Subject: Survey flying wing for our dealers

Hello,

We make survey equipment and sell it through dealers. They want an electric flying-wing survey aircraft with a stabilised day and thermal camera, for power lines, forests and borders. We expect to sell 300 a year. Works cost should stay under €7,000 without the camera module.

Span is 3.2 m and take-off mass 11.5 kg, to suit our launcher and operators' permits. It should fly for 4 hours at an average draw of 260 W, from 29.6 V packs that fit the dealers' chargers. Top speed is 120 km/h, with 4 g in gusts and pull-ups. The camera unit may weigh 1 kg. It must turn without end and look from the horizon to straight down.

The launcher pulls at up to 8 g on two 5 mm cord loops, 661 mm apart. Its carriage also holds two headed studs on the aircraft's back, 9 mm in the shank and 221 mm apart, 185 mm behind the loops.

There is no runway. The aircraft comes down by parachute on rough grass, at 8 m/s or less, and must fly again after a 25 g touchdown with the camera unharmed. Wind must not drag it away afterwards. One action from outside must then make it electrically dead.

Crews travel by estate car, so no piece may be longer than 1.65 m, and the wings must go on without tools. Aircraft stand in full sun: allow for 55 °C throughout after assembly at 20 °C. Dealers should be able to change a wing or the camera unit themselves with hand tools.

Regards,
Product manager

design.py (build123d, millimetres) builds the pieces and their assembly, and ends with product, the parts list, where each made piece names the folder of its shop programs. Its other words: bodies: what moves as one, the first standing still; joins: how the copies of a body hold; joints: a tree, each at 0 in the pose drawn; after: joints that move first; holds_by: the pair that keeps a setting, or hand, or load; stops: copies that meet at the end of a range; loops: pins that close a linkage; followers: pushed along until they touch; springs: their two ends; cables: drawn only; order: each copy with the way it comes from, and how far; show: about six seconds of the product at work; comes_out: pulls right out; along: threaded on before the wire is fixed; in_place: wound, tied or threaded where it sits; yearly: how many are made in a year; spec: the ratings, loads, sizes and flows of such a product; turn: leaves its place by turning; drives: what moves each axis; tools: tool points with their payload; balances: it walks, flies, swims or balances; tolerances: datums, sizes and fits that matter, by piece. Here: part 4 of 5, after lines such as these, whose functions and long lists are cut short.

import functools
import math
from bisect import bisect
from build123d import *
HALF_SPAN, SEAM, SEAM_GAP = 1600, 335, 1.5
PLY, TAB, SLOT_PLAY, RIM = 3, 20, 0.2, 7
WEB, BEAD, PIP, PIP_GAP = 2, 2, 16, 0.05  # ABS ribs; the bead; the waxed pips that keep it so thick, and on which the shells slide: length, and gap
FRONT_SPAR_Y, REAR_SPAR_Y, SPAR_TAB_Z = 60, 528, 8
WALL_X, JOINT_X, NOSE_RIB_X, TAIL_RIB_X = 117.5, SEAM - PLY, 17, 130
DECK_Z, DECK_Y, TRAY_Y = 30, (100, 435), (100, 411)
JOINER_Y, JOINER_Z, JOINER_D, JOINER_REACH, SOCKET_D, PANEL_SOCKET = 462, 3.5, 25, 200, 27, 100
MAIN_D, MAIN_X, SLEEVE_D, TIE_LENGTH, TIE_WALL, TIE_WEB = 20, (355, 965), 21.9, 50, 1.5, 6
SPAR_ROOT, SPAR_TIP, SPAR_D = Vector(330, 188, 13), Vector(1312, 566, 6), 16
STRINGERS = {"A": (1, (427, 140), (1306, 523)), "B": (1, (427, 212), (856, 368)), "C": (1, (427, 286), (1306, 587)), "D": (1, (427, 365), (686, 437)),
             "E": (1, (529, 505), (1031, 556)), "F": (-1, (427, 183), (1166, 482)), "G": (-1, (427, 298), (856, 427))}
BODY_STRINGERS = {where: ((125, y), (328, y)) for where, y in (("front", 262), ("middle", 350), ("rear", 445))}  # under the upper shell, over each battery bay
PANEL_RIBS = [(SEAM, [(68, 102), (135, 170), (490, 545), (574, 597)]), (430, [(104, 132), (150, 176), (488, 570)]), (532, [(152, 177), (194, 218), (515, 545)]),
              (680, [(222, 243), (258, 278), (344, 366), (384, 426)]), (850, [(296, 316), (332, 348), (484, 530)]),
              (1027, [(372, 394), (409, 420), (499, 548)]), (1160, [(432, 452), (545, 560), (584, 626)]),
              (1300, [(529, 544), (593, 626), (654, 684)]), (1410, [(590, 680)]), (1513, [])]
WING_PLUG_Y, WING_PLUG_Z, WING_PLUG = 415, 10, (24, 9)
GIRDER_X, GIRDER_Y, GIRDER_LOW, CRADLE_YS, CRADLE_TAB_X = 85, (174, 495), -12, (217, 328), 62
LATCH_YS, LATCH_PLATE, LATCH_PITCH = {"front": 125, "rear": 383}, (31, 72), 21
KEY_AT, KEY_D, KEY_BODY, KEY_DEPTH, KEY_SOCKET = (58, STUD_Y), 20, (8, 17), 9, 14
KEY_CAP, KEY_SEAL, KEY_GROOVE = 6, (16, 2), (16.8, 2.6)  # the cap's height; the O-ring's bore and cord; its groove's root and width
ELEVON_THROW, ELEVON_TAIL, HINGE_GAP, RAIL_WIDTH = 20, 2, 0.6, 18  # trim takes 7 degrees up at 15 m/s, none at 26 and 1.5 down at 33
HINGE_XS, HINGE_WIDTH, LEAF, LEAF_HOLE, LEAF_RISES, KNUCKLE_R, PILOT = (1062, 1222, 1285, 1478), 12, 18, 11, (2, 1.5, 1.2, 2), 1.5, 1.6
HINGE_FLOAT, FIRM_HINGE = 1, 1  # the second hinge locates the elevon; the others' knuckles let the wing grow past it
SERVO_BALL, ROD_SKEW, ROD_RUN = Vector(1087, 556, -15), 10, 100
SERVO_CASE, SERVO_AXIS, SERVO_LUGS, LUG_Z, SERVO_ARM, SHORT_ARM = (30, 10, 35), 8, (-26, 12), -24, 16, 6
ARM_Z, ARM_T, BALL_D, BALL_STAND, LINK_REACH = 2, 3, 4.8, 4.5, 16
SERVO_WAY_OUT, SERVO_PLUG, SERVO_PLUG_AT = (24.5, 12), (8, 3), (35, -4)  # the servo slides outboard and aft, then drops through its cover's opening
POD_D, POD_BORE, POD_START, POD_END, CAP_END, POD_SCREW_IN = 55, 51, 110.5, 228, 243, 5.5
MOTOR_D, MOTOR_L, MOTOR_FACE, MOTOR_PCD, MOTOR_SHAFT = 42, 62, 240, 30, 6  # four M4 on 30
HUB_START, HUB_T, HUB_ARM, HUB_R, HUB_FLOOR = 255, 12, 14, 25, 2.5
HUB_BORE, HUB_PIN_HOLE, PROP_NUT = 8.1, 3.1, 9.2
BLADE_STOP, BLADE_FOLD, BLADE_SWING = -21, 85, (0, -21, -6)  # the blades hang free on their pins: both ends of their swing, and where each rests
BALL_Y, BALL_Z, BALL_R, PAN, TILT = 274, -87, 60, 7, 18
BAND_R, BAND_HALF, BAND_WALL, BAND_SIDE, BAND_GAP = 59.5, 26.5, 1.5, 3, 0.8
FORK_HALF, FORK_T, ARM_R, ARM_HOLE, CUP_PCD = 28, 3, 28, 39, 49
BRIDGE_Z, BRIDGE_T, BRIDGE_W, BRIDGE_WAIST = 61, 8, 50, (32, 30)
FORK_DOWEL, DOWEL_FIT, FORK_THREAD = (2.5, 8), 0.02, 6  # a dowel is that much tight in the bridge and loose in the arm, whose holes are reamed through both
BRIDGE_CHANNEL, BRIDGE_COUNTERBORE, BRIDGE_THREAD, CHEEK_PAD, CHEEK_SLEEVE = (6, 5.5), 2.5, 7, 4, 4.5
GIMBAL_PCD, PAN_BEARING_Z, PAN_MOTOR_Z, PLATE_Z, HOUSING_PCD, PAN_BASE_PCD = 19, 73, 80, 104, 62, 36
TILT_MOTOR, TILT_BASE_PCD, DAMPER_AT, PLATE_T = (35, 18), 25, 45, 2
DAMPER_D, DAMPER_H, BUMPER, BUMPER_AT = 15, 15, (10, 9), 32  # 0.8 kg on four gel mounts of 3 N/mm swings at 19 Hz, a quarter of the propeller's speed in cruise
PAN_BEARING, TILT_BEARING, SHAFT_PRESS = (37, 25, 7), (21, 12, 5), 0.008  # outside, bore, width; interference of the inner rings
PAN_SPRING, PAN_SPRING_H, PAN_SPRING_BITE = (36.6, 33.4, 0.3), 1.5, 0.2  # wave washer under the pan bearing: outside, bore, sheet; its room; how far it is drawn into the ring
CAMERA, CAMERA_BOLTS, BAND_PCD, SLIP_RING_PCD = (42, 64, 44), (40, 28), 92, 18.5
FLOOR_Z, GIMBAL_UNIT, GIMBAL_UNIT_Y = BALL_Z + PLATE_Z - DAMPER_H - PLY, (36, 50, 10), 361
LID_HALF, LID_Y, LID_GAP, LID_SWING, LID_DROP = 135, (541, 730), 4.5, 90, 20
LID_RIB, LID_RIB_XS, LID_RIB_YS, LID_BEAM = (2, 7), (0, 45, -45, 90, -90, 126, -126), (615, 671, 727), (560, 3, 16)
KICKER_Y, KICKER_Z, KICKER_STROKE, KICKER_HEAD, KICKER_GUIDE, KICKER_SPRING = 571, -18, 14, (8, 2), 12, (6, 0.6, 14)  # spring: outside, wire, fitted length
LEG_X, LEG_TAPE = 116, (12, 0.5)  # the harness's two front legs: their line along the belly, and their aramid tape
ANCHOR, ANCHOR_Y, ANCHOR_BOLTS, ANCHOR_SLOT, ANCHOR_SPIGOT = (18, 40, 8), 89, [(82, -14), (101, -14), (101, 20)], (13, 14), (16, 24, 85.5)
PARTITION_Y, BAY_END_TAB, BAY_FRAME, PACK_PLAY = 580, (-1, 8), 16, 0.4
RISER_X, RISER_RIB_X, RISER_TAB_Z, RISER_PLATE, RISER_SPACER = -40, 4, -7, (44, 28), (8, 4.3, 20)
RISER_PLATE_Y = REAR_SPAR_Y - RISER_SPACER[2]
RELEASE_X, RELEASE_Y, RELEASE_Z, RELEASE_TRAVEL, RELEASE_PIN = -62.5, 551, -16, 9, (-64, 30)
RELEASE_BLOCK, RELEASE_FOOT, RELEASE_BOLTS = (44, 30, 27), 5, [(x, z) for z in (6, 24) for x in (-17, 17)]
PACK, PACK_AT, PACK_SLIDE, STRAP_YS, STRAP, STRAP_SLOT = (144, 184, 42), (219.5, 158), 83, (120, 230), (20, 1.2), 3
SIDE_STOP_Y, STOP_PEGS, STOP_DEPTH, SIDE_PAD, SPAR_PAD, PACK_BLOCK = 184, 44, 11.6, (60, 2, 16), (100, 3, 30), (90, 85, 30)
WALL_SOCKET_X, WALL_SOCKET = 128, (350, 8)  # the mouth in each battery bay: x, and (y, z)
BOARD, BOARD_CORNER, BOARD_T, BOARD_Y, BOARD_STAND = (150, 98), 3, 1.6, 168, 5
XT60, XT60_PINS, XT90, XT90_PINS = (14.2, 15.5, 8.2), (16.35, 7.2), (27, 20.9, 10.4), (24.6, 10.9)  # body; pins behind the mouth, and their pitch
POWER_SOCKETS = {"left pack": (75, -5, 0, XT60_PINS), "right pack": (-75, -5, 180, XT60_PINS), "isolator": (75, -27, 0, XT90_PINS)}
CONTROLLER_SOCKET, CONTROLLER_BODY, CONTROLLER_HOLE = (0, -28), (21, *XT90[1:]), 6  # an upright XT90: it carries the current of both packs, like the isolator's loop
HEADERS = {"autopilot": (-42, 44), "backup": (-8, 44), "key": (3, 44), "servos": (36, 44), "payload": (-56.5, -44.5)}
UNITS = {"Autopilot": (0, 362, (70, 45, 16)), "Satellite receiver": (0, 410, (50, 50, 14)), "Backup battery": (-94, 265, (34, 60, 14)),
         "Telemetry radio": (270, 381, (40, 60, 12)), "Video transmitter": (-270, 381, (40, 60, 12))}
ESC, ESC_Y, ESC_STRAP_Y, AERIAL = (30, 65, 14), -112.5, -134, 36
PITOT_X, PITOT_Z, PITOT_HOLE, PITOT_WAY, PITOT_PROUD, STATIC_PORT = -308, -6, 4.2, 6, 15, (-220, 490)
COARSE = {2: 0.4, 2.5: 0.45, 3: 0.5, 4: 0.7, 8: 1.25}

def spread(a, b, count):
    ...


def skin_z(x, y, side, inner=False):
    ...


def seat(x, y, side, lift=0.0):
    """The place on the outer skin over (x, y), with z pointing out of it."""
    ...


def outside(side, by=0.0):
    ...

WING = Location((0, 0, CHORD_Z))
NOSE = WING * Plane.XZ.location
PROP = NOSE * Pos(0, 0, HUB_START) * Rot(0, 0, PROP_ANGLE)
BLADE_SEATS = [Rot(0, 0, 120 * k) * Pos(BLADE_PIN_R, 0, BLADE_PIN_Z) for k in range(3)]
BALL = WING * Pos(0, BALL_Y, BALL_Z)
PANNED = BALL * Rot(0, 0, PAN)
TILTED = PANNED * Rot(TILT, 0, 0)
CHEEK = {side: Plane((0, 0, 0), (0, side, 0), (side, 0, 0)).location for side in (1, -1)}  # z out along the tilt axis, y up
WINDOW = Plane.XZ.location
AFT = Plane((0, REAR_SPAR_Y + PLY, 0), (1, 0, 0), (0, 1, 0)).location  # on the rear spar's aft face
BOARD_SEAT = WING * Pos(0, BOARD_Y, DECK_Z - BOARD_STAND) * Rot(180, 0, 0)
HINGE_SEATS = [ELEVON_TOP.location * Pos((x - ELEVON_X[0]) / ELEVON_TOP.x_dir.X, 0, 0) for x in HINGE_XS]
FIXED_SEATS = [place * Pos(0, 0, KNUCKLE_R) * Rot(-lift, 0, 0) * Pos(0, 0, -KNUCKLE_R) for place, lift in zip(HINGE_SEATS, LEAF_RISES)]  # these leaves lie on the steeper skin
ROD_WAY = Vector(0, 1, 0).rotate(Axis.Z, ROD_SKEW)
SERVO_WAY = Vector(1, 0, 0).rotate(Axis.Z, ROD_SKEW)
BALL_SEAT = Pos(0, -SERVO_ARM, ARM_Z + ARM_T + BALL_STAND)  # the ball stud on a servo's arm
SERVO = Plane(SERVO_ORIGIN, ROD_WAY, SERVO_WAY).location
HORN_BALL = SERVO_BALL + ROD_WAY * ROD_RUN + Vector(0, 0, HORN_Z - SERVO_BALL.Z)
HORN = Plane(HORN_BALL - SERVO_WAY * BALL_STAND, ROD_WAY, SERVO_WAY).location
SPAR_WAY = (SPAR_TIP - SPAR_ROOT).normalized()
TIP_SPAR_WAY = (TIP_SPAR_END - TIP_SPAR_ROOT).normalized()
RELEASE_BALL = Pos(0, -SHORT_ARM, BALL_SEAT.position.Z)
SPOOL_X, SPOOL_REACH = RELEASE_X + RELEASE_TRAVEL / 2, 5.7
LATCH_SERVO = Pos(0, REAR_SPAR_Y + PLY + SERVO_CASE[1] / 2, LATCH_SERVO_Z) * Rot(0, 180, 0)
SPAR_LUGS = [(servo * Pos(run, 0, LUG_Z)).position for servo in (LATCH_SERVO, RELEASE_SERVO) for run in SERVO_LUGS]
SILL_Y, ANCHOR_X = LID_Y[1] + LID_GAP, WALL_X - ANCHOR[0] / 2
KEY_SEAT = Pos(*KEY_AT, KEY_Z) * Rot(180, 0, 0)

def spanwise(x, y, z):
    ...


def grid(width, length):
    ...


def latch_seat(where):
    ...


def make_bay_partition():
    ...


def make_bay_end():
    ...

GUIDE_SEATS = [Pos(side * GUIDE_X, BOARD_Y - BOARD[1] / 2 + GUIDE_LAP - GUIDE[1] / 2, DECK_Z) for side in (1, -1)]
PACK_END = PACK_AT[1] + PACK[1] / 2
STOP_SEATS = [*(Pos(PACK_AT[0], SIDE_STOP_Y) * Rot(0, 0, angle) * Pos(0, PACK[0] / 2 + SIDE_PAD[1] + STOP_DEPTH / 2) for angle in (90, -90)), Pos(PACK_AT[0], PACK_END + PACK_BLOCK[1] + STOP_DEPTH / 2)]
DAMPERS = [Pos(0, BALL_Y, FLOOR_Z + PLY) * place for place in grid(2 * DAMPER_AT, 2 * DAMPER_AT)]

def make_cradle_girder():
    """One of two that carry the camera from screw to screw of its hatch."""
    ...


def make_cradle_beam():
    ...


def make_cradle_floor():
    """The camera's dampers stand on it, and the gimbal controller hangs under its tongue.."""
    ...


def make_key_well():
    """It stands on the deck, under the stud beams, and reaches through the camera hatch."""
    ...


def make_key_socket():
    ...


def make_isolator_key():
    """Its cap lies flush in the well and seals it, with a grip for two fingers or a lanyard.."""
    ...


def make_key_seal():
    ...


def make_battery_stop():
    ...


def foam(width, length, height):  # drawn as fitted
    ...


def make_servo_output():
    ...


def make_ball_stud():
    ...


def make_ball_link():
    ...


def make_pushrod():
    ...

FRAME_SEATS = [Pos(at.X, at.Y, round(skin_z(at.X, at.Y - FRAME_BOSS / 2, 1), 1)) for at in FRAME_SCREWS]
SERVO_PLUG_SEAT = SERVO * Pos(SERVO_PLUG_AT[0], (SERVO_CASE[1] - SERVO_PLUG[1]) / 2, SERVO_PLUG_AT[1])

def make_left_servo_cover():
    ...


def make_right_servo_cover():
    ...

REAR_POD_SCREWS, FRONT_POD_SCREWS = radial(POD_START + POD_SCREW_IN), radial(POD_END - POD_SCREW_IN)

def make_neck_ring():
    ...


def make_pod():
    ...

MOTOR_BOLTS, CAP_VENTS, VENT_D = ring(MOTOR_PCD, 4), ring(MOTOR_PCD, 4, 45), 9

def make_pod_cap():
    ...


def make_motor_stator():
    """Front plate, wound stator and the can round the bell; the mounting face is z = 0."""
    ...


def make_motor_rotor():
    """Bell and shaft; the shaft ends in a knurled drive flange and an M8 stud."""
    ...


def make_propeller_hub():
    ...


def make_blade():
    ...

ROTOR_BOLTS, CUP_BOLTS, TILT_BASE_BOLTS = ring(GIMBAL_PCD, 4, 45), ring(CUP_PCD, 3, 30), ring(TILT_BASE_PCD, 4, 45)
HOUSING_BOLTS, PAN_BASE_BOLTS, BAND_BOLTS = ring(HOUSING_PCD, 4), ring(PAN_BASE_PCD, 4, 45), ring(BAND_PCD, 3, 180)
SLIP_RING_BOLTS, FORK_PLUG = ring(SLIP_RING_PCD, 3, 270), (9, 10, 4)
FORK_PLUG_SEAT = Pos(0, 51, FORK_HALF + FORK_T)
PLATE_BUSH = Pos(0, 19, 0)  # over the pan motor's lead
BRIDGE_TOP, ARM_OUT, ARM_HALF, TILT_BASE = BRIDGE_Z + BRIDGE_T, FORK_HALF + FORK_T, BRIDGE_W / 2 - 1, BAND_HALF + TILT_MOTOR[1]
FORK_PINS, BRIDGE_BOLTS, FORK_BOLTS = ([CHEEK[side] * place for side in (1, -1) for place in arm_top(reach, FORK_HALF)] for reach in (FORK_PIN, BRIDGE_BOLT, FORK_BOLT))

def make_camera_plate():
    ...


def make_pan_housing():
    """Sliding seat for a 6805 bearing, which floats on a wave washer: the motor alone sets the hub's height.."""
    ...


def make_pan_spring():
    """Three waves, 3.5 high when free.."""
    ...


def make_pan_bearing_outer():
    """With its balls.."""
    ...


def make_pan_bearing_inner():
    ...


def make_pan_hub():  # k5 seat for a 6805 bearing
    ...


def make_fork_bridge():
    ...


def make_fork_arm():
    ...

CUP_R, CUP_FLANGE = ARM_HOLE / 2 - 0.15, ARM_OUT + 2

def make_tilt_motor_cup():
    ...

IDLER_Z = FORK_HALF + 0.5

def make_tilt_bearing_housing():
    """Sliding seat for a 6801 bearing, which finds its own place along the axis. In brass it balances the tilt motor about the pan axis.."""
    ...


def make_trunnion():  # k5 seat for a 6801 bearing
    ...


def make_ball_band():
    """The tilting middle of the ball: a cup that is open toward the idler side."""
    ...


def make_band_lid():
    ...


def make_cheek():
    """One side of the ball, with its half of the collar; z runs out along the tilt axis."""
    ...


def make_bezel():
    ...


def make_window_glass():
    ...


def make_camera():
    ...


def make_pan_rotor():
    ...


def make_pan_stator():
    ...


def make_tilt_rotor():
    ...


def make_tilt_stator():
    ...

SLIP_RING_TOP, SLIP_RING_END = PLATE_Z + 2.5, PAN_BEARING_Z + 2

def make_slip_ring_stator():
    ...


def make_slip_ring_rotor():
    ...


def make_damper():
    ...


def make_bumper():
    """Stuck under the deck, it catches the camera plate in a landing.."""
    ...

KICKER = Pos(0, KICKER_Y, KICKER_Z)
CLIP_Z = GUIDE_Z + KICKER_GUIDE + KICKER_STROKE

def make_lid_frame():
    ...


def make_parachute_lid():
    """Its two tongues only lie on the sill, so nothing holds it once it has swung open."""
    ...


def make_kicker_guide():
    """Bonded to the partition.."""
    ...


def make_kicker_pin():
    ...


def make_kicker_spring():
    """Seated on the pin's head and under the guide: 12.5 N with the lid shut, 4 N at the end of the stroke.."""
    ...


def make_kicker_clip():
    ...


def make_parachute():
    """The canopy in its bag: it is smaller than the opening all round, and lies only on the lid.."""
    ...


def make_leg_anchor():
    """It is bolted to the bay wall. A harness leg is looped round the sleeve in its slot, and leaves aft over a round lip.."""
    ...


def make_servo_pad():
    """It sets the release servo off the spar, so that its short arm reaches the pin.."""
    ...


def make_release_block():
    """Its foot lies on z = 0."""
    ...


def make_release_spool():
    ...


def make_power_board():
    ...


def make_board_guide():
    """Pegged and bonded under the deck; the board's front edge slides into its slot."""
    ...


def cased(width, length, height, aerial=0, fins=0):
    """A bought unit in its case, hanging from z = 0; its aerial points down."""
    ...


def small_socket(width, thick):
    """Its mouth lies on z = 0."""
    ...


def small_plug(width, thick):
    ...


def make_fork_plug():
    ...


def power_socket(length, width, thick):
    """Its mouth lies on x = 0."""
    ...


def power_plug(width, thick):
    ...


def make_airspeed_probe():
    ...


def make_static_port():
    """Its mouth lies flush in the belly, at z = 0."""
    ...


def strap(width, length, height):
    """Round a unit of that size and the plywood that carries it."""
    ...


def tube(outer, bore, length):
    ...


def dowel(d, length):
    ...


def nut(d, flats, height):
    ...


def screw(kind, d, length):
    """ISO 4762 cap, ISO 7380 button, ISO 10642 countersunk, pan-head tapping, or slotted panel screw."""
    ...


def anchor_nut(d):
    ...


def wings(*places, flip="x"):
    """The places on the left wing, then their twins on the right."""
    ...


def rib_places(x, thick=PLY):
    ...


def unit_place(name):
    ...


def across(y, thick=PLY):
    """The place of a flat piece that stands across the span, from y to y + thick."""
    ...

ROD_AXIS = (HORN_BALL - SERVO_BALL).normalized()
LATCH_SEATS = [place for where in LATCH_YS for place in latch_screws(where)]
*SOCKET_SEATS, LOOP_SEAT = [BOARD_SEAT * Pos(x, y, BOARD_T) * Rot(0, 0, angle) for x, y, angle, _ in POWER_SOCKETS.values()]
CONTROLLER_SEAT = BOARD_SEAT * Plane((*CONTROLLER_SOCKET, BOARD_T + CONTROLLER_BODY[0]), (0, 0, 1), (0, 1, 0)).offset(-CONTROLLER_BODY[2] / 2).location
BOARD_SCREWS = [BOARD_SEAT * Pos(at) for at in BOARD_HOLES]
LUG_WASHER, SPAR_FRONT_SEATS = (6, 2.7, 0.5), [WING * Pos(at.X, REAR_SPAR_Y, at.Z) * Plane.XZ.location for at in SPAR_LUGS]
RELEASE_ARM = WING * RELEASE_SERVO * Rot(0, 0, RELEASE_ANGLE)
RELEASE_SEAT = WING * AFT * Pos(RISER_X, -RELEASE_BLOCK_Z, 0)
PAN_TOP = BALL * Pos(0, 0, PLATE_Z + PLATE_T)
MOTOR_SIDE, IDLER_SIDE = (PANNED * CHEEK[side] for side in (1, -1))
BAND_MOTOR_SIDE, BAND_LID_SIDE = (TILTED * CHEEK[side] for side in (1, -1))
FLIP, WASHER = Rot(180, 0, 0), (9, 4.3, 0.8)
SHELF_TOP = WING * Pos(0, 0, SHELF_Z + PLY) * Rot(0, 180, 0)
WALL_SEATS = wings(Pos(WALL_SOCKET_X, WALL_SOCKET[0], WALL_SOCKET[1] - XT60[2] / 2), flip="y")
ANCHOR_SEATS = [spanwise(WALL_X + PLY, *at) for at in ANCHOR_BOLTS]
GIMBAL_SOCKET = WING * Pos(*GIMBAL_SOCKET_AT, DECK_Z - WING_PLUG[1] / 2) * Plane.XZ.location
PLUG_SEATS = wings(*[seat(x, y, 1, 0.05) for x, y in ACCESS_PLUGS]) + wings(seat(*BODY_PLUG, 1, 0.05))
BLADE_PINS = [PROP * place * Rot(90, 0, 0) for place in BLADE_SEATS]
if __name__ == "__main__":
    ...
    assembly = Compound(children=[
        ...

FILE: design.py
        *[place * make_servo_output() for place in wings(SERVO) + [WING * LATCH_SERVO * Rot(0, 0, 180), RELEASE_ARM]],  # Servo arm
        *[place * screw("button", 2.5, 16) for place in wings(*FRAME_SEATS)],  # Servo screw
        *[place * small_socket(*SERVO_PLUG) for place in wings(SERVO_PLUG_SEAT)],  # Servo socket
        *[place * small_plug(*SERVO_PLUG) for place in wings(SERVO_PLUG_SEAT)],  # Servo plug
        *[place * make_ball_stud() for place in wings(SERVO * BALL_SEAT, HORN * Pos(0, 0, BALL_STAND))],  # Link ball
        *[place * make_ball_link() for place in wings(Plane(SERVO_BALL, ROD_AXIS, SERVO_WAY).location, Plane(HORN_BALL, -ROD_AXIS, SERVO_WAY).location, flip="y")],  # Ball link
        *[place * make_pushrod() for place in wings(Plane(SERVO_BALL + ROD_AXIS * LINK_REACH / 2, z_dir=ROD_AXIS).location)],  # Pushrod
        WING * make_left_servo_cover(),  # Left servo cover-1
        WING * make_right_servo_cover(),  # Right servo cover-1
        # propeller drive
        NOSE * make_neck_ring(),  # Neck ring-1
        NOSE * make_pod(),  # Pod-1
        NOSE * make_pod_cap(),  # Pod cap-1
        *[NOSE * place * screw("sunk", 2.5, 5) for place in REAR_POD_SCREWS + FRONT_POD_SCREWS],  # Pod screw
        NOSE * Pos(0, 0, MOTOR_FACE) * make_motor_stator(),  # Motor stator-1
        NOSE * Pos(0, 0, MOTOR_FACE) * make_motor_rotor(),  # Motor rotor-1
        *[NOSE * Pos(0, 0, CAP_END) * place * screw("button", 4, 8) for place in MOTOR_BOLTS],  # Motor screw
        PROP * make_propeller_hub(),  # Propeller hub-1
        PROP * Pos(0, 0, HUB_T) * nut(8, 13, PROP_NUT),  # Propeller nut-1
        *[PROP * place * Rot(0, swing, 0) * make_blade() for place, swing in zip(BLADE_SEATS, BLADE_SWING)],  # Blade
        *[place * Pos(0, 0, HUB_ARM / 2) * screw("cap", 3, 20) for place in BLADE_PINS],  # Blade pin
        *[place * Pos(0, 0, -HUB_ARM / 2) * FLIP * nut(3, 5.5, 4) for place in BLADE_PINS],  # Blade nut
        # camera ball
        *[place * make_cradle_girder() for place in rib_places(GIRDER_X, WEB)],  # Cradle girder
        *[across(y) * make_cradle_beam() for y in CRADLE_YS],  # Cradle beam
        WING * Pos(0, 0, FLOOR_Z) * make_cradle_floor(),  # Cradle floor-1
        *[WING * place * make_damper() for place in DAMPERS],  # Damper
        *[WING * place * Pos(0, 0, DAMPER_H + PLATE_T) * nut(4, 7, 5) for place in DAMPERS],  # Damper nut
        *[WING * place * Pos(0, 0, -PLY) * FLIP * tube(*WASHER) for place in DAMPERS],  # Cradle washer
        *[WING * place * Pos(0, 0, -PLY - WASHER[2]) * FLIP * nut(4, 7, 5) for place in DAMPERS],  # Cradle nut
        *[WING * Pos(0, BALL_Y, DECK_Z) * place * make_bumper() for place in grid(2 * BUMPER_AT, 2 * BUMPER_AT)],  # Bumper
        BALL * Pos(0, 0, PLATE_Z) * make_camera_plate(),  # Camera plate-1
        BALL * Pos(0, 0, PLATE_Z) * PLATE_BUSH * tube(6.9, 5, 4),  # Plate bush-1
        BALL * make_pan_housing(),  # Pan housing-1
        *[PAN_TOP * place * screw("button", 3, 6) for place in HOUSING_BOLTS + PAN_BASE_BOLTS],  # Plate screw
        BALL * Pos(0, 0, PAN_MOTOR_Z) * make_pan_stator(),  # Pan stator-1
        PANNED * Pos(0, 0, PAN_MOTOR_Z) * make_pan_rotor(),  # Pan rotor-1
        BALL * Pos(0, 0, PAN_BEARING_Z) * make_pan_bearing_outer(),  # Pan bearing outer-1
        PANNED * Pos(0, 0, PAN_BEARING_Z) * make_pan_bearing_inner(),  # Pan bearing inner-1
        BALL * Pos(0, 0, PAN_BEARING_Z - PAN_SPRING_H) * make_pan_spring(),  # Pan spring-1
        BALL * make_slip_ring_stator(),  # Slip ring stator-1
        PANNED * make_slip_ring_rotor(),  # Slip ring rotor-1
        *[BALL * Pos(0, 0, SLIP_RING_TOP) * place * screw("cap", 2, 6) for place in SLIP_RING_BOLTS],  # Slip ring screw
        PANNED * make_pan_hub(),  # Pan hub-1
        PANNED * make_fork_bridge(),  # Fork bridge-1
        *[PANNED * Pos(0, 0, BRIDGE_Z + BRIDGE_COUNTERBORE) * place * FLIP * screw("cap", 2.5, 20) for place in ROTOR_BOLTS],  # Bridge screw
        *[side * Pos(0, 0, FORK_HALF) * make_fork_arm() for side in (MOTOR_SIDE, IDLER_SIDE)],  # Fork arm
        *[PANNED * place * Pos(0, 0, FORK_T - FORK_DOWEL[1]) * dowel(*FORK_DOWEL) for place in FORK_PINS],  # Fork dowel
        *[PANNED * place * Pos(0, 0, FORK_T) * screw("button", 2.5, 8) for place in FORK_BOLTS],  # Fork screw
        *[side * FORK_PLUG_SEAT * make_fork_plug() for side in (MOTOR_SIDE, IDLER_SIDE)],  # Fork plug
        *[side * make_cheek() for side in (MOTOR_SIDE, IDLER_SIDE)],  # Cheek
        *[PANNED * place * Pos(0, 0, FORK_T) * tube(CHEEK_SLEEVE, 3.2, CHEEK_PAD) for place in BRIDGE_BOLTS],  # Cheek sleeve
        *[PANNED * place * Pos(0, 0, FORK_T + CHEEK_PAD) * screw("cap", 3, 12) for place in BRIDGE_BOLTS],  # Cheek screw
        MOTOR_SIDE * make_tilt_motor_cup(),  # Tilt motor cup-1
        IDLER_SIDE * make_tilt_bearing_housing(),  # Tilt bearing housing-1
        *[side * Pos(0, 0, CUP_FLANGE) * place * screw("cap", 2.5, 5) for side in (MOTOR_SIDE, IDLER_SIDE) for place in CUP_BOLTS],  # Flange screw
        MOTOR_SIDE * Pos(0, 0, BAND_HALF) * make_tilt_stator(),  # Tilt stator-1
        BAND_MOTOR_SIDE * Pos(0, 0, BAND_HALF) * make_tilt_rotor(),  # Tilt rotor-1
        *[MOTOR_SIDE * Pos(0, 0, TILT_BASE + 2) * place * screw("cap", 2.5, 6) for place in TILT_BASE_BOLTS],  # Tilt stator screw
        *[BAND_MOTOR_SIDE * Pos(0, 0, BAND_HALF - BAND_SIDE) * place * FLIP * screw("button", 2.5, 6) for place in ROTOR_BOLTS],  # Tilt rotor screw
        IDLER_SIDE * Pos(0, 0, IDLER_Z) * tube(TILT_BEARING[0], 15, TILT_BEARING[2]),  # Tilt bearing outer-1
        BAND_LID_SIDE * Pos(0, 0, IDLER_Z) * tube(14.9, *TILT_BEARING[1:]),  # Tilt bearing inner-1
        BAND_LID_SIDE * make_trunnion(),  # Trunnion-1
        BAND_LID_SIDE * Pos(0, 0, BAND_HALF - BAND_SIDE) * tube(7.94, 6, 11),  # Cable bush-1
        TILTED * make_ball_band(),  # Ball band-1
        BAND_LID_SIDE * make_band_lid(),  # Band lid-1

        *[BAND_LID_SIDE * Pos(0, 0, BAND_HALF - 1.5) * place * screw("tapping", 2.2, 6.5) for place in BAND_BOLTS],  # Band screw
        TILTED * make_camera(),  # Camera-1
        *[BAND_LID_SIDE * Pos(0, 0, BAND_HALF - 1.5) * place * screw("button", 2.5, 8) for place in grid(*CAMERA_BOLTS)],  # Camera screw
        TILTED * WINDOW * make_bezel(),  # Bezel-1
        TILTED * WINDOW * make_window_glass(),  # Window-1
        # parachute
        across(PARTITION_Y, WEB) * make_bay_partition(),  # Bay partition-1
        across(SILL_Y, WEB) * make_bay_end(),  # Bay end-1
        WING * make_lid_frame(),  # Lid frame-1
        WING * make_parachute(),  # Parachute-1
        WING * make_parachute_lid(),  # Parachute lid-1
        WING * KICKER * make_kicker_guide(),  # Kicker guide-1
        WING * KICKER * make_kicker_pin(),  # Kicker pin-1
        WING * KICKER * Pos(0, 0, KICKER_HEAD[1]) * make_kicker_spring(),  # Kicker spring-1
        WING * KICKER * Pos(0, 0, CLIP_Z) * make_kicker_clip(),  # Kicker clip-1
        *[place * make_leg_anchor() for place in wings(Pos(ANCHOR_X, 0, 0))],  # Leg anchor
        *[place * tube(6, 4.2, ANCHOR_SLOT[0]) for place in wings(spanwise(ANCHOR_X - ANCHOR_SLOT[0] / 2, *ANCHOR_BOLTS[0]))],  # Anchor sleeve
        *[place * Pos(0, 0, -PLY - ANCHOR[0]) * FLIP * screw("button", 4, 30) for place in wings(*ANCHOR_SEATS)],  # Anchor screw
        *[place * tube(*WASHER) for place in wings(*ANCHOR_SEATS)],  # Anchor washer
        *[place * Pos(0, 0, WASHER[2]) * nut(4, 7, 5) for place in wings(*ANCHOR_SEATS)],  # Anchor nut
        WING * AFT * Pos((SPAR_LUGS[2].X + SPAR_LUGS[3].X) / 2, -SPAR_LUGS[2].Z, 0) * make_servo_pad(),  # Servo pad-1
        *[place * tube(*LUG_WASHER) for place in SPAR_FRONT_SEATS],  # Lug washer
        *[place * Pos(0, 0, LUG_WASHER[2]) * screw("button", 2.5, 10) for place in SPAR_FRONT_SEATS[:2]],  # Lug screw
        *[place * Pos(0, 0, LUG_WASHER[2]) * screw("button", 2.5, 20) for place in SPAR_FRONT_SEATS[2:]],  # Pad screw
        RELEASE_SEAT * make_release_block(),  # Release block-1
        *[RELEASE_SEAT * Pos(x, -z, RELEASE_FOOT) * screw("cap", 4, 35) for x, z in RELEASE_BOLTS],  # Release screw
        *[RELEASE_SEAT * Pos(x, -z, 0) * FLIP * tube(*RISER_SPACER) for x, z in RELEASE_BOLTS],  # Riser spacer
        *[RELEASE_SEAT * Pos(x, -z, RISER_PLATE_Y - REAR_SPAR_Y - PLY) * FLIP * nut(4, 7, 5) for x, z in RELEASE_BOLTS],  # Release nut
        WING * spanwise(RELEASE_PIN[0], RELEASE_Y, RELEASE_Z) * dowel(4, RELEASE_PIN[1]),  # Release pin-1
        WING * spanwise(SPOOL_X, RELEASE_Y, RELEASE_Z) * make_release_spool(),  # Release spool-1
        RELEASE_ARM * RELEASE_BALL * make_ball_stud(),  # Release ball-1
        # electrics
        BOARD_SEAT * make_power_board(),  # Power board-1
        *[WING * place * make_board_guide() for place in GUIDE_SEATS],  # Board guide
        *[place * FLIP * tube(6, 3.2, BOARD_STAND) for place in BOARD_SCREWS],  # Board spacer
        *[place * Pos(0, 0, BOARD_T) * screw("button", 3, 16) for place in BOARD_SCREWS],  # Board screw
        *[place * Pos(0, 0, -BOARD_STAND - PLY) * FLIP * anchor_nut(3) for place in BOARD_SCREWS],  # Board nut
        *[place * power_socket(*XT60) for place in SOCKET_SEATS],  # Power socket
        *[place * power_plug(*XT60[1:]) for place in SOCKET_SEATS],  # Power plug
        LOOP_SEAT * power_socket(*XT90),  # Loop socket-1
        LOOP_SEAT * power_plug(*XT90[1:]),  # Loop plug-1
        CONTROLLER_SEAT * power_socket(*CONTROLLER_BODY),  # Controller socket-1
        CONTROLLER_SEAT * power_plug(*CONTROLLER_BODY[1:]),  # Controller plug-1
        *[place * power_socket(*XT60) for place in WALL_SEATS],  # Wall socket
        *[place * power_plug(*XT60[1:]) for place in WALL_SEATS],  # Pack plug
        WING * KEY_SEAT * make_key_well(),  # Key well-1
        WING * KEY_SEAT * make_key_socket(),  # Key socket-1
        WING * KEY_SEAT * make_isolator_key(),  # Isolator key-1
        WING * KEY_SEAT * Pos(0, 0, -KEY_CAP / 2) * make_key_seal(),  # Key seal-1
        *[place * cased(*PACK) for place in wings(Pos(*PACK_AT, DECK_Z))],  # Battery pack
        *[place * strap(*PACK) for place in wings(*[Pos(PACK_AT[0], y, DECK_Z) for y in STRAP_YS])],  # Battery strap
        *[place * make_battery_stop() for place in wings(*[Pos(0, 0, DECK_Z) * place for place in STOP_SEATS])],  # Battery stop
        *[place * foam(*SIDE_PAD) for place in wings(*[Pos(0, 0, DECK_Z) * place * Pos(0, -STOP_DEPTH / 2 - SIDE_PAD[1], 0) for place in STOP_SEATS[:2]])],  # Side pad
        *[place * foam(*SPAR_PAD) for place in wings(Pos(PACK_AT[0], FRONT_SPAR_Y + PLY, DECK_Z - 7))],  # Spar pad
        *[place * foam(*PACK_BLOCK) for place in wings(Pos(PACK_AT[0], PACK_END, DECK_Z))],  # Pack block
        SHELF_TOP * Pos(0, ESC_Y, 0) * cased(*ESC),  # Motor controller-1
        SHELF_TOP * Pos(0, ESC_STRAP_Y, 0) * strap(*ESC),  # Controller strap-1
        unit_place("Autopilot") * cased(*UNITS["Autopilot"][2]),  # Autopilot-1
        WING * Pos(0, GIMBAL_UNIT_Y, FLOOR_Z) * cased(*GIMBAL_UNIT),  # Gimbal controller-1
        GIMBAL_SOCKET * small_socket(*WING_PLUG),  # Gimbal socket-1
        GIMBAL_SOCKET * small_plug(*WING_PLUG),  # Gimbal plug-1
        unit_place("Backup battery") * cased(*UNITS["Backup battery"][2]),  # Backup battery-1
        unit_place("Backup battery") * strap(*UNITS["Backup battery"][2]),  # Backup strap-1
        unit_place("Satellite receiver") * cased(*UNITS["Satellite receiver"][2]),  # Satellite receiver-1
        unit_place("Telemetry radio") * cased(*UNITS["Telemetry radio"][2], AERIAL),  # Telemetry radio-1
        unit_place("Video transmitter") * cased(*UNITS["Video transmitter"][2], AERIAL, 8),  # Video transmitter-1
        WING * seat(*STATIC_PORT, -1) * make_static_port(),  # Static port-1
        WING * Pos(PITOT_X, FRONT_SPAR_Y + PLY, PITOT_Z) * Plane.XZ.location * make_airspeed_probe(),  # Airspeed probe-1
    ])


# ================================================================ the product
def xyz(v):
    return [round(c, 3) + 0.0 for c in (v.position if isinstance(v, Location) else Vector(v))]


def way(place, direction=(0, 0, 1)):
    """A direction of that place, in the product's frame."""
    return [round(c, 5) + 0.0 for c in (place * Pos(direction)).position - place.position]


def copies(name, *numbers):
    return [f"{name}-{k}" for k in numbers]


def upto(name, count, after=0):
    return copies(name, *range(after + 1, after + count + 1))


def made(material, finish, *names):
    return {name: {"folder": name.lower().replace(" ", "_"), "material": material, "finish": finish} for name in names}


def handed(*names):
    return [f"{hand} {name}" for name in names for hand in ("Left", "Right")]


def standard(size, *names, **more):
    return {name: {"bought": size, **more} for name in names}


def bought(what, material, finish, grams, **more):
    return {"bought": what, "material": material, "finish": finish, "grams": grams, **more}


def thread(d, start, end, male=False):
    return {"male": male, "d": d, "pitch": COARSE[d], "from": xyz(start), "to": xyz(end)}


def tapped(d, places, top, bottom):
    return [thread(d, place * Pos(0, 0, top), place * Pos(0, 0, bottom)) for place in places]


def joined(kind, one, *others):
    return [[one, other, kind] for other in others]


def put(names, source=(0, 0, 1), travel=40):
    return {"put": [names] if isinstance(names, str) else names, "from": list(source), "travel": travel}


def each(names, places, travel=30, direction=(0, 0, 1)):
    """Every copy comes in along the axis of its own place."""
    return [put(name, way(place, direction), travel) for name, place in zip(names, places)]


def group(name, base, *steps):
    return {"group": name, "steps": [{"put": base if isinstance(base, list) else [base]}, *steps]}


def lead(d, colour, *points, body="airframe", frame=WING):
    """A cable through points of a frame, on one body or on one for each point; a point may be followed by its direction."""
    spots = [Vector(point[:3]) for point in points]
    legs = [Vector(), *((b - a).normalized() for a, b in zip(spots, spots[1:])), Vector()]
    headings = [Vector(point[3]) if len(point) > 3 else legs[k] + legs[k + 1] for k, point in enumerate(points)]
    bodies = body if isinstance(body, list) else [body] * len(spots)
    return {"d": d, "finish": colour + " rubber", "through": [[on, xyz(frame * Pos(spot)), way(frame, heading.normalized())] for on, spot, heading in zip(bodies, spots, headings)]}


def ribbon(d, colours, across, *points):
    """Cores of those colours that run side by side through the points."""
    shifts = [Vector(across) * (d + 0.05) * (k - (len(colours) - 1) / 2) for k in range(len(colours))]
    return [lead(d, colour, *[(*(Vector(point[:3]) + shift), *point[3:]) for point in points]) for colour, shift in zip(colours, shifts)]


SERVO_CORES, SUPPLY_CORES, PIN = ("brown", "red", "orange"), ("red", "black"), XT60_PINS[1] / 2
GREY, DARK, BALL_GREY, CARBON = "#a3a3a3 paint", "#4f4f4f paint", "#3c3c3e paint", "#262628 plastic"
RIBS = ["Root rib", *(f"Rib {letter}" for letter in "ABCDEFGHI")]
STRINGER_NAMES = {side: [f"Stringer {letter}" for letter, row in STRINGERS.items() if row[0] == side] for side in (1, -1)}
BODY_STRINGER_NAMES, DECK_BEAMS = [f"{where.title()} body stringer" for where in BODY_STRINGERS], [f"{where} {kind} beam-1" for kind in ("crown", "stud") for where in ("Front", "Rear")]
SERVO_UNIT = "thin wing servo 30 x 10 x 35, metal gears, ball bearings, lugs tapped M2.5, 7.4 V, 1.08 N m and 2 A at stall"
MOTOR_UNIT = "vented brushless outrunner motor in a fixed can, 42 x 62, 280 KV, 30 V, 1300 W, two ball bearings, M8 propeller shaft, leads with 4 mm bullet plugs"
PAN_UNIT = "hollow-shaft gimbal motor 47 x 24 with encoder and driver, 12 V, 6 W"
TILT_UNIT = "hollow-shaft gimbal motor 35 x 18 with encoder and driver, 12 V, 4 W"
SLIP_RING_UNIT, HINGE_UNIT, LINK_UNIT = "capsule slip ring 12.4 mm, 12 ways, 2 A", "pinned nylon hinge 12 x 36", "ball link M2.5 with its 4.8 mm ball on an M2 stud"
STUD_THREAD = [thread(2, (0, 0, -BALL_STAND), (0, 0, -BALL_STAND - ARM_T), True)]
UP, DOWN, AFTWARD, FORWARD, LEFT, RIGHT = (0, 0, 1), (0, 0, -1), (0, 1, 0), (0, -1, 0), (1, 0, 0), (-1, 0, 0)
SHELLS, BOARD_SOCKETS = ["Upper shell-1", "Lower shell-1"], ["Power socket-1", "Power socket-2", "Loop socket-1", "Controller socket-1"]
SIDES = [(1, "Left", 1), (2, "Right", -1)]  # copy number, name, sign of x
PROP_AXIS, TILT_AXIS = way(NOSE), way(PANNED, LEFT)
TILT_BACK = [-c for c in TILT_AXIS]


def pair(name, n):
    """The two copies on wing n."""
    return copies(name, 2 * n - 1, 2 * n)


def three(name, n):
    return upto(name, 3, 3 * n - 3)


def leaves(n):
    """The hinge leaves on the elevon of wing n, from the root out."""
    floating = three("Floating leaf", n)
    return [*floating[:FIRM_HINGE], f"Moving leaf-{n}", *floating[FIRM_HINGE:]]


def on_wing(n, place):
    return wings(place)[n - 1]


def wing_joins(n, hand):
    ribs, upper, lower = [f"{rib}-{n}" for rib in RIBS], f"{hand} upper skin-1", f"{hand} lower skin-1"
    blocks = {where: copies(f"{hand} {where} latch block", 1, 2) for where in LATCH_YS}
    return [
        *joined("glue", f"Bay wall-{n}", "Deck-1", f"Battery tray-{n}", "Front spar-1", "Rear spar-1", "Centre socket-1", f"Wall socket-{n}", *DECK_BEAMS),
        *joined("glue", f"Stud block-{n}", f"Bay wall-{n}", "Deck-1", *DECK_BEAMS[2:]),
        *joined("glue", f"Tray beam-{n}", f"Battery tray-{n}", f"Bay wall-{n}", f"Joint rib-{n}"),
        *joined("glue", f"Riser rib-{n}", "Rear spar-1", "Centre socket-1", "Riser plate-1"),
        *joined("glue", f"Fin rib-{n}", *SHELLS),
        *joined("glue", f"{hand} hatch-1", f"Inner batten-{n}", f"Outer batten-{n}"),
        *joined("glue", f"Cradle girder-{n}", "Camera hatch-1", "Cradle floor-1", *upto("Cradle beam", 2)), [f"Cradle beam-{n}", "Cradle floor-1", "glue"],
        *joined("glue", f"Joint rib-{n}", f"Battery tray-{n}", "Front spar-1", "Rear spar-1", "Centre socket-1", f"Wing socket-{n}", f"Launch hook-{n}"),
        *joined("glue", f"Nose rib-{n}", "Controller shelf-1", "Neck ring-1", *SHELLS),
        *joined("glue", f"Tail rib-{n}", "Bay partition-1", "Bay end-1", "Lid frame-1", *SHELLS),
        *joined("glue", "Upper shell-1", *(f"{name}-{n}" for name in BODY_STRINGER_NAMES)),
        *joined("glue", f"Battery tray-{n}", *three("Battery stop", n)),
        *([stop, pad, "glue"] for stop, pad in zip(three("Battery stop", n), pair("Side pad", n))), ["Front spar-1", f"Spar pad-{n}", "glue"],
        [f"Battery tray-{n}", f"Pack block-{n}", "glue"],  # on hook-and-loop tape: it comes out before the pack
        *([band, f"Battery pack-{n}", "tie"] for band in pair("Battery strap", n)),
        *joined("press", f"Fin-{n}", *three("Fin insert", n)),  # here and below, brass inserts are set with heat
        *(join for centre, panel in blocks.values() for join in ([centre, f"Joint rib-{n}", "glue"], [panel, ribs[0], "glue"])),
        *([block, copy, "press"] for block, copy in zip(blocks["front"] + blocks["rear"], upto("Latch insert", 4, 4 * n - 4))),
        *joined("glue", f"Spar tube-{n}", ribs[0], f"{hand} spar tie-1"),
        *joined("glue", f"Main spar-{n}", f"Spar sleeve-{n}", f"{hand} spar tie-1"), [f"Spar sleeve-{n}", f"Joiner-{n}", "glue"], [f"Tip spar-{n}", ribs[7], "glue"],
        *joined("glue", f"Panel socket-{n}", ribs[0], f"Joiner-{n}"),
        *joined("glue", f"{hand} hinge rail-1", *ribs[5:]),
        *(join for side, skin in ((1, upper), (-1, lower)) for join in joined("glue", skin, *(f"{name}-{n}" for name in STRINGER_NAMES[side]))),
        [f"{hand} servo frame-1", f"Servo socket-{n}", "glue"], [f"Servo socket-{n}", f"Servo plug-{n}", "press"],  # plugged by hand
        *joined("glue", ribs[0], f"Incidence pin-{n}", f"Wing plug-{n}"),
        *joined("glue", f"Panel nose strip-{n}", *ribs, upper, lower),
        *joined("glue", f"Centre nose strip-{n}", *SHELLS),
        *joined("glue", upper, *ribs, lower, f"{hand} hinge rail-1", f"{hand} servo frame-1", *pair("Access plug", n)),
        *joined("glue", lower, *ribs, f"{hand} hinge rail-1"),
        [lower, f"{hand} servo cover-1", "glue"],  # on double-sided tape: it peels off for a servo change
        *joined("glue", upper, *upto("Fixed leaf", 4, 4 * n - 4)),
        *joined("glue", f"{hand} elevon-1", f"{hand} horn-1", *leaves(n)),
        [f"{hand} horn-1", f"Horn insert-{n}", "press"],
    ]


def wing_bodies(n, hand):
    name = hand.lower()
    return {f"{name} elevon": [f"{hand} elevon-1", f"{hand} horn-1", f"Horn insert-{n}", f"Link ball-{2 * n}", *pair("Horn screw", n), *leaves(n), *upto("Leaf screw", 4, 4 * n - 4)],
            f"{name} servo arm": [f"Servo arm-{n}", f"Link ball-{2 * n - 1}"],
            f"{name} rod": [f"Pushrod-{n}", *pair("Ball link", n)]}


def wing_joints(n, hand, side):
    name, hinge, servo = hand.lower(), on_wing(n, HINGE_SEATS[1] * Pos(0, 0, KNUCKLE_R)), on_wing(n, SERVO)
    return [{"name": f"{name} elevon", "type": "hinge", "on": "airframe", "moves": f"{name} elevon", "at": xyz(hinge), "axis": way(hinge, LEFT), "range": [-ELEVON_THROW, ELEVON_THROW]},
            {"name": f"{name} servo", "type": "hinge", "on": "airframe", "moves": f"{name} servo arm", "at": xyz(servo), "axis": way(servo, (0, 0, side))},
            {"name": f"{name} rod", "type": "ball", "on": f"{name} servo arm", "moves": f"{name} rod", "at": xyz(on_wing(n, Pos(SERVO_BALL))), "axis": way(servo, (side, 0, 0))}]


def panel_steps(n, hand, side):
    out, inward, servo = (side, 0, 0), (-side, 0, 0), on_wing(n, SERVO)
    spar, tip_spar, outboard, aft = (Vector(side * v.X, v.Y, v.Z) for v in (SPAR_WAY, TIP_SPAR_WAY, SERVO_WAY, ROD_WAY))
    ribs, top = [f"{rib}-{n}" for rib in RIBS], way(on_wing(n, HINGE_SEATS[0]))
    blocks = [f"{hand} {where} latch block-2" for where in LATCH_YS]
    threaded = sorted([(MAIN_X[1] - TIE_LENGTH, f"{hand} spar tie-1"), *((x, rib) for rib, (x, _) in zip(ribs[1:8], PANEL_RIBS[1:8]))])
    return [
        group(f"{hand} top skin", f"{hand} upper skin-1", put([f"{name}-{n}" for name in STRINGER_NAMES[1]], DOWN), put(f"{hand} servo frame-1", DOWN), put(f"Servo socket-{n}", DOWN)),
        group(f"{hand} bottom skin", f"{hand} lower skin-1", put([f"{name}-{n}" for name in STRINGER_NAMES[-1]])),
        group(f"{hand} main spar", f"Main spar-{n}", put(f"Spar sleeve-{n}", inward, PANEL_SOCKET), put(f"Joiner-{n}", inward, PANEL_SOCKET)),
        group(f"{hand} elevon", f"{hand} horn-1", put(f"Horn insert-{n}", way(servo)), put(f"{hand} elevon-1", top), put(pair("Horn screw", n), top)),
        group(f"{hand} linkage", f"Pushrod-{n}", *(put([f"Ball link-{k}", f"Link ball-{k}"], way(on_wing(n, Pos()), Vector(side * ROD_AXIS.X, ROD_AXIS.Y, ROD_AXIS.Z) * end)) for k, end in ((2 * n - 1, -1), (2 * n, 1)))),
        group(f"{hand} panel", f"Spar tube-{n}", *(put(copy, xyz(spar), round(SPAR_TIP.X - x) + 120) for x, copy in threaded), put(ribs[0], xyz(-spar)),
              put(f"Panel socket-{n}", inward, PANEL_SOCKET + 20), put(f"@{hand} main spar", inward, MAIN_X[1] - SEAM + 20), put([f"Incidence pin-{n}", f"Wing plug-{n}"], inward), put(blocks),
              *each(copies("Latch insert", 4 * n - 2, 4 * n), wings(*LATCH_SEATS)[4 * n - 3::2]), put(f"Panel nose strip-{n}", FORWARD), put(ribs[8:], AFTWARD), put(f"Tip spar-{n}", xyz(tip_spar), 430),
              put(f"{hand} hinge rail-1", AFTWARD), put(f"@{hand} bottom skin", DOWN, 80), put(f"@{hand} top skin", UP, 100), *each(pair("Access plug", n), PLUG_SEATS[2 * n - 2:]),
              put(f"@{hand} elevon", AFTWARD, 80), *(put([f"Fixed leaf-{k}", leaf], top) for k, leaf in enumerate(leaves(n), 4 * n - 3)),
              put([*three("Rail screw", n), f"Tip rail screw-{n}"], way(on_wing(n, FIXED_SEATS[0]))), put(upto("Leaf screw", 4, 4 * n - 4), top),
              {"put": [f"Servo case-{n}", f"Servo arm-{n}"], "path": [xyz(outboard * SERVO_WAY_OUT[0]), xyz(aft * SERVO_WAY_OUT[1]), [0, 0, -40]]}, put(pair("Servo screw", n)),
              {"put": [f"Servo plug-{n}"], "path": [xyz(outboard * 8), [0, 0, -40]]}, put(f"@{hand} linkage", way(servo), 20), put(f"{hand} servo cover-1", DOWN),
              *each(pair("Latch plate", n), wings(*map(latch_seat, LATCH_YS))[2 * n - 2:]), *each(pair("Latch screw", n), wings(*LATCH_SEATS[1::2])[2 * n - 2:])),
        put(f"@{hand} panel", out, JOINER_REACH + 20),
        *each(pair("Thumb screw", n), wings(*LATCH_SEATS[::2])[2 * n - 2:]),
    ]


def side_frame_steps(n, hand, side):
    out, inward = (side, 0, 0), (-side, 0, 0)
    return [
        group(f"{hand} wall", f"Bay wall-{n}", put([f"Stud block-{n}", f"Leg anchor-{n}"], inward), put([*pair("Stud block screw", n), f"Wall socket-{n}"], out),
              put(f"Anchor sleeve-{n}"), put(three("Anchor screw", n), inward), put(three("Anchor washer", n), out), put(three("Anchor nut", n), out)), put(f"@{hand} wall", out),
        group(f"{hand} tray", f"Battery tray-{n}", put(three("Battery stop", n), DOWN), put(pair("Side pad", n), DOWN), put(f"Tray beam-{n}")), put(f"@{hand} tray", out),
    ]


def joint_rib_steps(n, hand, side):
    out, inward = (side, 0, 0), (-side, 0, 0)
    return [
        group(f"{hand} joint rib", f"Joint rib-{n}", put([f"Launch hook-{n}", f"Wing socket-{n}", *(f"{hand} {where} latch block-1" for where in LATCH_YS)], inward), put(pair("Hook screw", n), out),
              *each(copies("Latch insert", 4 * n - 3, 4 * n - 1), wings(*LATCH_SEATS)[4 * n - 4::2])),
        put(f"@{hand} joint rib", out),
    ]


BOARD_FACE = DECK_Z - BOARD_STAND - BOARD_T
KEY_END = (KEY_SEAT * Pos(0, 0, -KEY_DEPTH - KEY_SOCKET)).position


def pack_harness(side):
    """Two cores from a plug on the board, along the bay wall, to the socket in that wall."""
    y0, z0, (y1, z1), out = BOARD_Y - POWER_SOCKETS["left pack"][1], BOARD_FACE - XT60[2] / 2, WALL_SOCKET, (side, 0, 0)
    return [lead(4.5, colour, (side * (BOARD[0] / 2 + 8), y0 + k * PIN, z0, out), (side * (109 - k * PIN), y0 + 26, z0 - 3, (0, 1, -0.3)), (side * (109 - k * PIN), y0 + 64, z1, AFTWARD),
                 (side * (109 - k * PIN), y1 - 70, z1, AFTWARD), (side * (95 - k * PIN), y1 - 19, z1, AFTWARD), (side * (WALL_SOCKET_X - XT60[0]), y1 + k * PIN, z1, out)) for colour, k in zip(SUPPLY_CORES, (side, -side))]


def key_lead(k):
    """One of two from the board's loop plug to the isolator's socket."""
    y0, low, y1 = BOARD_Y - POWER_SOCKETS["isolator"][1] + k * XT90_PINS[1] / 2, 3 * k - 6, KEY_END.Y - 4.5 * k
    return lead(5.5, "red", (BOARD[0] / 2 + 8, y0, BOARD_FACE - XT90[2] / 2, LEFT), (100, y0 + 12, 6, (0, 1, -1)), (99, y0 + 45, low, AFTWARD), (99 - 3 * k, y1 - 60, low, AFTWARD),
                (99 - 3 * k, y1 - 20, low + 6, (0, 1, 0.4)), (KEY_END.X + 18, y1, KEY_END.Z + 18, RIGHT), (KEY_END.X, y1, KEY_END.Z, DOWN))


def controller_lead(k, colour):
    x, y, z = k * XT90_PINS[1] / 2, BOARD_Y - CONTROLLER_SOCKET[1], BOARD_FACE - CONTROLLER_BODY[0] - 8
    return lead(5.5, colour, (x, y, z, DOWN), (x, y - 18, z - 18, FORWARD), (k * PIN, FRONT_SPAR_Y, 10, FORWARD), (k * PIN, ESC_Y + ESC[1] / 2, 1, FORWARD))


def on_servo(run, height, across, heading=None):
    """A point of the left elevon servo's own frame."""
    return (*(SERVO * Pos(run, height, across)).position, *([tuple(way(SERVO, heading))] if heading else []))


def side_leads(side):
    """Pack leads, the elevon servo's lead from plug to plug, and the parachute's front leg."""
    (plug_y, plug_z), (run, across), (slot_y, bolt_z) = WALL_SOCKET, SERVO_PLUG_AT, ANCHOR_BOLTS[0]
    flip = lambda points: [(side * point[0], *point[1:3], *[(side * v[0], *v[1:]) for v in point[3:]]) for point in points]
    on_belly = [(x, y, outside(-1, 0.4)(x, y)) for x, y in [(ANCHOR_X, slot_y + 18), *((LEG_X, y) for y in spread(150, LID_Y[0] - 2, 8))]]
    return [
        *pack_harness(side),
        *(lead(4.5, colour, *flip([(158 + k * PIN, PACK_END, plug_z, AFTWARD), (158 + k * PIN, plug_y - 22, plug_z, AFTWARD), (WALL_SOCKET_X + 8, plug_y + k * PIN, plug_z, RIGHT)])) for colour, k in zip(SUPPLY_CORES, (side, -side))),
        *ribbon(1.3, SERVO_CORES, UP, *flip([(35, 372, 17, LEFT), (41, 380, 14, AFTWARD), (44, 398, 12), (70, 412, 10), (WALL_X, WING_PLUG_Y, WING_PLUG_Z, LEFT), (SEAM - 12, WING_PLUG_Y, WING_PLUG_Z, LEFT)])),
        *ribbon(1.3, SERVO_CORES, UP, *flip([(SEAM + 9, WING_PLUG_Y, WING_PLUG_Z, LEFT), (372, 440, 21), (386, 470, 23), (431, 497, 8, LEFT), (533, 488, 2.5, LEFT), (681, 488, 1.8, LEFT), (851, 500, 3), (1027, 534, 3, (1, 0.6, 0)),
                                             on_servo(8, 1, -45), on_servo(27, 2, -40), on_servo(run, 3.5, across - 12, UP)])),
        *ribbon(1.3, SERVO_CORES, UP, *flip([on_servo(-7, -2, -SERVO_CASE[2], DOWN), on_servo(4, -3.5, -41), on_servo(20, -3.5, -33), on_servo(22, -3, -8), on_servo(24, -1, 10), on_servo(30, 1, 16), on_servo(run, 3.5, across + 8, DOWN)])),
        lead(LEG_TAPE[1], "#a3a3a3", *flip([(ANCHOR_X, slot_y + 3, bolt_z - 1.5, (0, 0.3, -1)), (ANCHOR_X, slot_y + 7.2, -27), (ANCHOR_X, slot_y + 10.5, -28.9), (*on_belly[0], (0, 1, -0.06)), *on_belly[1:-1], (*on_belly[-1], (0, 1, 0.05)),
                                             (LEG_X, LID_Y[0] + 0.8, skin_z(LEG_X, LID_Y[0], -1), (0, 1, 1)), (LEG_X, LID_Y[0] + 3, -21), (LEG_X, LID_BEAM[0], -15, AFTWARD), (LEG_X, PARTITION_Y, -18.5, AFTWARD), (LEG_X, PARTITION_Y + 15, -16.6, (0, 1, 0.5))])),
    ]


def phase_lead(k, colour):
    """It winds once round the pod's bore: that is the slack to plug the motor in outside the pod."""
    start, end, radii = ESC_Y - ESC[1] / 2, MOTOR_L - MOTOR_FACE, (15, 19, 20, 20, 20, 20, 20, 19, 18)
    turns = [Rot(0, 120 * k + 34 * step, 0) * Pos(0, start - 4 + (end - start + 9) * step / len(radii), r) for step, r in enumerate(radii, 1)]
    last = (Rot(0, 120 * k + 34 * len(radii) + 30, 0) * Pos(0, end, radii[-1] - 2)).position
    return lead(3.5, colour, (9 * k, start, 4 - 7 * abs(k), FORWARD), *(tuple(place.position) for place in turns), (*last, FORWARD))


def header(name, shift=0):
    x, y = HEADERS[name]
    return x + shift, BOARD_Y - y, BOARD_FACE - 7, DOWN

def fork_leads(side, *rest):
    """From the slip ring to the plug on a fork arm, and on from there."""
    x, z = side * (ARM_OUT + FORK_PLUG[2] / 2), FORK_PLUG_SEAT.position.Y
    return [lead(1.2, "blue", *points, body="fork", frame=PANNED) for points in (
        [(side * -1, side * 1.2, SLIP_RING_END, DOWN), (side * 7, side * 1.2, 65.2, (side, 0, 0)), (side * 27, 0, 65.5, (side, 0, 0)), (x, 0, z + FORK_PLUG[1] / 2, DOWN)], [(x, 0, z - FORK_PLUG[1] / 2, DOWN), *rest])]


def blades(angle):
    return {f"fold {k}": angle - swing for k, swing in enumerate(BLADE_SWING, 1)}


product = {
    "name": "Flying-wing survey aircraft",
    "yearly": 300,
    "pieces": {
        **made("ABS", GREY, "Upper shell", "Lower shell", *handed("upper skin", "lower skin")),
        **made("ABS", "#8e8e8e plastic", *STRINGER_NAMES[1], *STRINGER_NAMES[-1], *BODY_STRINGER_NAMES, "Panel nose strip", "Centre nose strip", "Inner batten", "Outer batten", "Cross batten",
               *RIBS, *handed("hinge rail"), "Nose rib", "Tail rib", "Fin rib", "Bay partition", "Bay end", "Cradle girder"),
        **made("plywood", "birch", "Deck", "Battery tray", "Tray beam", "Bay wall", "Front spar", "Rear spar", "Joint rib", "Controller shelf", "Riser rib",
               "Front crown beam", "Rear crown beam", "Front stud beam", "Rear stud beam", "Cradle beam", "Cradle floor"),
        **made("spruce", GREY, *handed("elevon")),
        **made("ABS", GREY, *handed("hatch"), "Camera hatch"),
        **made("ABS", "#8e8e8e plastic", "Battery stop"),
        **made("PA12", GREY, *handed("servo cover", "horn"), "Parachute lid", "Access plug", "Leg anchor"),
        **made("PA12", "#8e8e8e plastic", *handed("hatch frame", "servo frame", "front latch block", "rear latch block", "spar tie"), "Camera hatch frame", "Lid frame", "Band lid", "Kicker guide", "Servo pad", "Key well", "Board guide"),
        **made("PA6-GF30", "#4f4f4f plastic", "Fin"),
        **made("PA12", BALL_GREY, "Ball band"),
        **made("ABS", "#3c3c3e plastic", "Cheek"),
        **made("aluminium 6061-T6", "#48484a paint", "Pod", "Pod cap"),
        **made("aluminium 6061-T6", "aluminium", "Neck ring", "Stud block", "Launch stud", "Launch hook", "Camera plate", "Pan housing", "Pan hub", "Fork bridge", "Fork arm", "Tilt motor cup",
               "Trunnion", "Release block", "Riser plate", "Propeller hub"),
        **made("aluminium 6061-T6", "#77777a paint", "Bezel"),
        **made("stainless steel 304", "stainless steel", "Pushrod"),
        **made("stainless spring steel 301", "stainless steel", "Kicker spring"),
        **made("stainless steel 304", DARK, "Latch plate"),
        **made("brass C360", "brass", "Release spool", "Tilt bearing housing"),
        **made("FR4", "green", "Power board"),
        "Centre socket": bought("carbon tube 27 x 25.1 x 670", "carbon fibre", CARBON, 80),
        "Panel socket": bought("carbon tube 27 x 25.1 x 100", "carbon fibre", CARBON, 12),
        "Joiner": bought("carbon tube 25 x 22 x 300", "carbon fibre", CARBON, 51),
        "Spar sleeve": bought("carbon tube 21.9 x 20.1 x 80", "carbon fibre", CARBON, 7.4),
        "Main spar": bought("carbon tube 20 x 18 x 610", "carbon fibre", CARBON, 56),
        "Tip spar": bought("carbon tube 8 x 6 x 407", "carbon fibre", CARBON, 14),
        "Spar tube": bought("carbon tube 16 x 14 x 1050, cut to length with one end mitred", "carbon fibre", CARBON, 76),
        "Incidence pin": bought("carbon rod 8 x 30", "carbon fibre", CARBON, 2.3),
        "Motor stator": bought(MOTOR_UNIT, "aluminium", "black paint", 215, threads=tapped(4, MOTOR_BOLTS, 0, -6)),
        "Motor rotor": bought(MOTOR_UNIT, "steel", "steel", 130, threads=[thread(8, *((0, 0, HUB_START - MOTOR_FACE + HUB_T + z) for z in (-2, PROP_NUT + 1)), True)]),
        "Blade": bought("folding propeller blade 17 x 11 in, root 8 mm, pin 3 mm", "carbon fibre", "#454547 plastic", 13),
        "Servo case": bought(SERVO_UNIT, "aluminium", "#8a8a8e paint", 25, threads=tapped(2.5, [Pos(run, 0, LUG_Z) * Rot(90, 0, 0) for run in SERVO_LUGS], SERVO_CASE[1] / 2, -SERVO_CASE[1] / 2)),
        "Servo arm": bought(SERVO_UNIT, "aluminium", "aluminium", 3, threads=tapped(2, [Pos(0, -reach, ARM_Z) for reach in (SERVO_ARM, SHORT_ARM)], ARM_T, 0)),
        "Ball link": bought(LINK_UNIT, "PA6", "#b4b4b4 plastic", 0.3, threads=[thread(2.5, (LINK_REACH, 0, 0), (LINK_REACH - 9, 0, 0))]),
        "Link ball": bought(LINK_UNIT, "steel", "steel", 0.7, threads=STUD_THREAD),
        "Release ball": bought("4.8 mm ball on an M2 stud", "steel", "steel", 0.7, threads=STUD_THREAD),
        "Fixed leaf": bought(HINGE_UNIT, "PA6", "#6a6a6a plastic", 0.4),
        "Moving leaf": bought(HINGE_UNIT, "PA6", "#6a6a6a plastic", 0.3),
        "Floating leaf": bought(HINGE_UNIT, "PA6", "#6a6a6a plastic", 0.3),  # its knuckle is trimmed before the pin goes in
        "Hatch screw": bought("slotted large-head panel screw M4 x 8 with locking patch", "aluminium", "#8c8c8c paint", 0.8, threads=[thread(4, (0, 0, 0), (0, 0, -8), True)]),
        "Hatch nut": bought("bond-on anchor nut M4, base 14", "aluminium", "aluminium", 0.7, threads=[thread(4, (0, 0, 0), (0, 0, 6))]),
        "Thumb screw": bought("captive flat knurled thumb screw M3 x 8, head 12 x 3", "stainless steel", "stainless steel", 3, threads=[thread(3, (0, 0, 0), (0, 0, -8), True)]),
        "Kicker pin": bought("grooved clevis pin 4 x 43 with head 8 x 2, for a 3.2 E-clip", "stainless steel", "stainless steel", 5),
        "Anchor sleeve": bought("round spacer M4 x 13, bore 4.2, outside 6, aluminium", "aluminium", "aluminium", 0.5),
        "Damper": bought("silicone gel vibration mount 15 x 15 M4, 3 N/mm, two studs 10 mm", "silicone", "grey rubber", 7, threads=[thread(4, (0, 0, z), (0, 0, z + 10), True) for z in (-10, DAMPER_H)]),
        "Collar ring": bought("soft neoprene ring 111 x 91 x 4, 40 Shore A", "rubber", "black rubber", 16),
        "Pan spring": bought("wave spring washer for bearing 6805, 36.6 x 33.4 x 0.3, free height 3.5, 30 N at 1.5", "spring steel", "bright steel", 0.4, flexible=True),
        "Riser spacer": bought("aluminium round spacer M4 x 20, plain, outside 8", "aluminium", "aluminium", 1.9),
        "Pan stator": bought(PAN_UNIT, "aluminium", "black paint", 68, threads=tapped(3, PAN_BASE_BOLTS, PLATE_Z - PAN_MOTOR_Z, PLATE_Z - PAN_MOTOR_Z - 4.5)
                             + tapped(2, SLIP_RING_BOLTS, PLATE_Z - PAN_MOTOR_Z, PLATE_Z - PAN_MOTOR_Z - 4.5)),
        "Pan rotor": bought(PAN_UNIT, "steel", "black paint", 38, threads=tapped(2.5, ROTOR_BOLTS, 0, 4.5)),
        "Tilt stator": bought(TILT_UNIT, "aluminium", "black paint", 30, threads=tapped(2.5, TILT_BASE_BOLTS, TILT_MOTOR[1], TILT_MOTOR[1] - 4.5)),
        "Tilt rotor": bought(TILT_UNIT, "steel", "black paint", 20, threads=tapped(2.5, ROTOR_BOLTS, 0, 4.5)),
        "Slip ring stator": bought(SLIP_RING_UNIT, "ABS", "black plastic", 6),
        "Slip ring rotor": bought(SLIP_RING_UNIT, "ABS", "black plastic", 3),
        "Camera": bought("daylight zoom and thermal camera module 12 V 5 W", "aluminium", "black paint", 160, threads=tapped(2.5, [CHEEK[-1] * place for place in grid(*CAMERA_BOLTS)], CAMERA[0] / 2, CAMERA[0] / 2 - 5)),
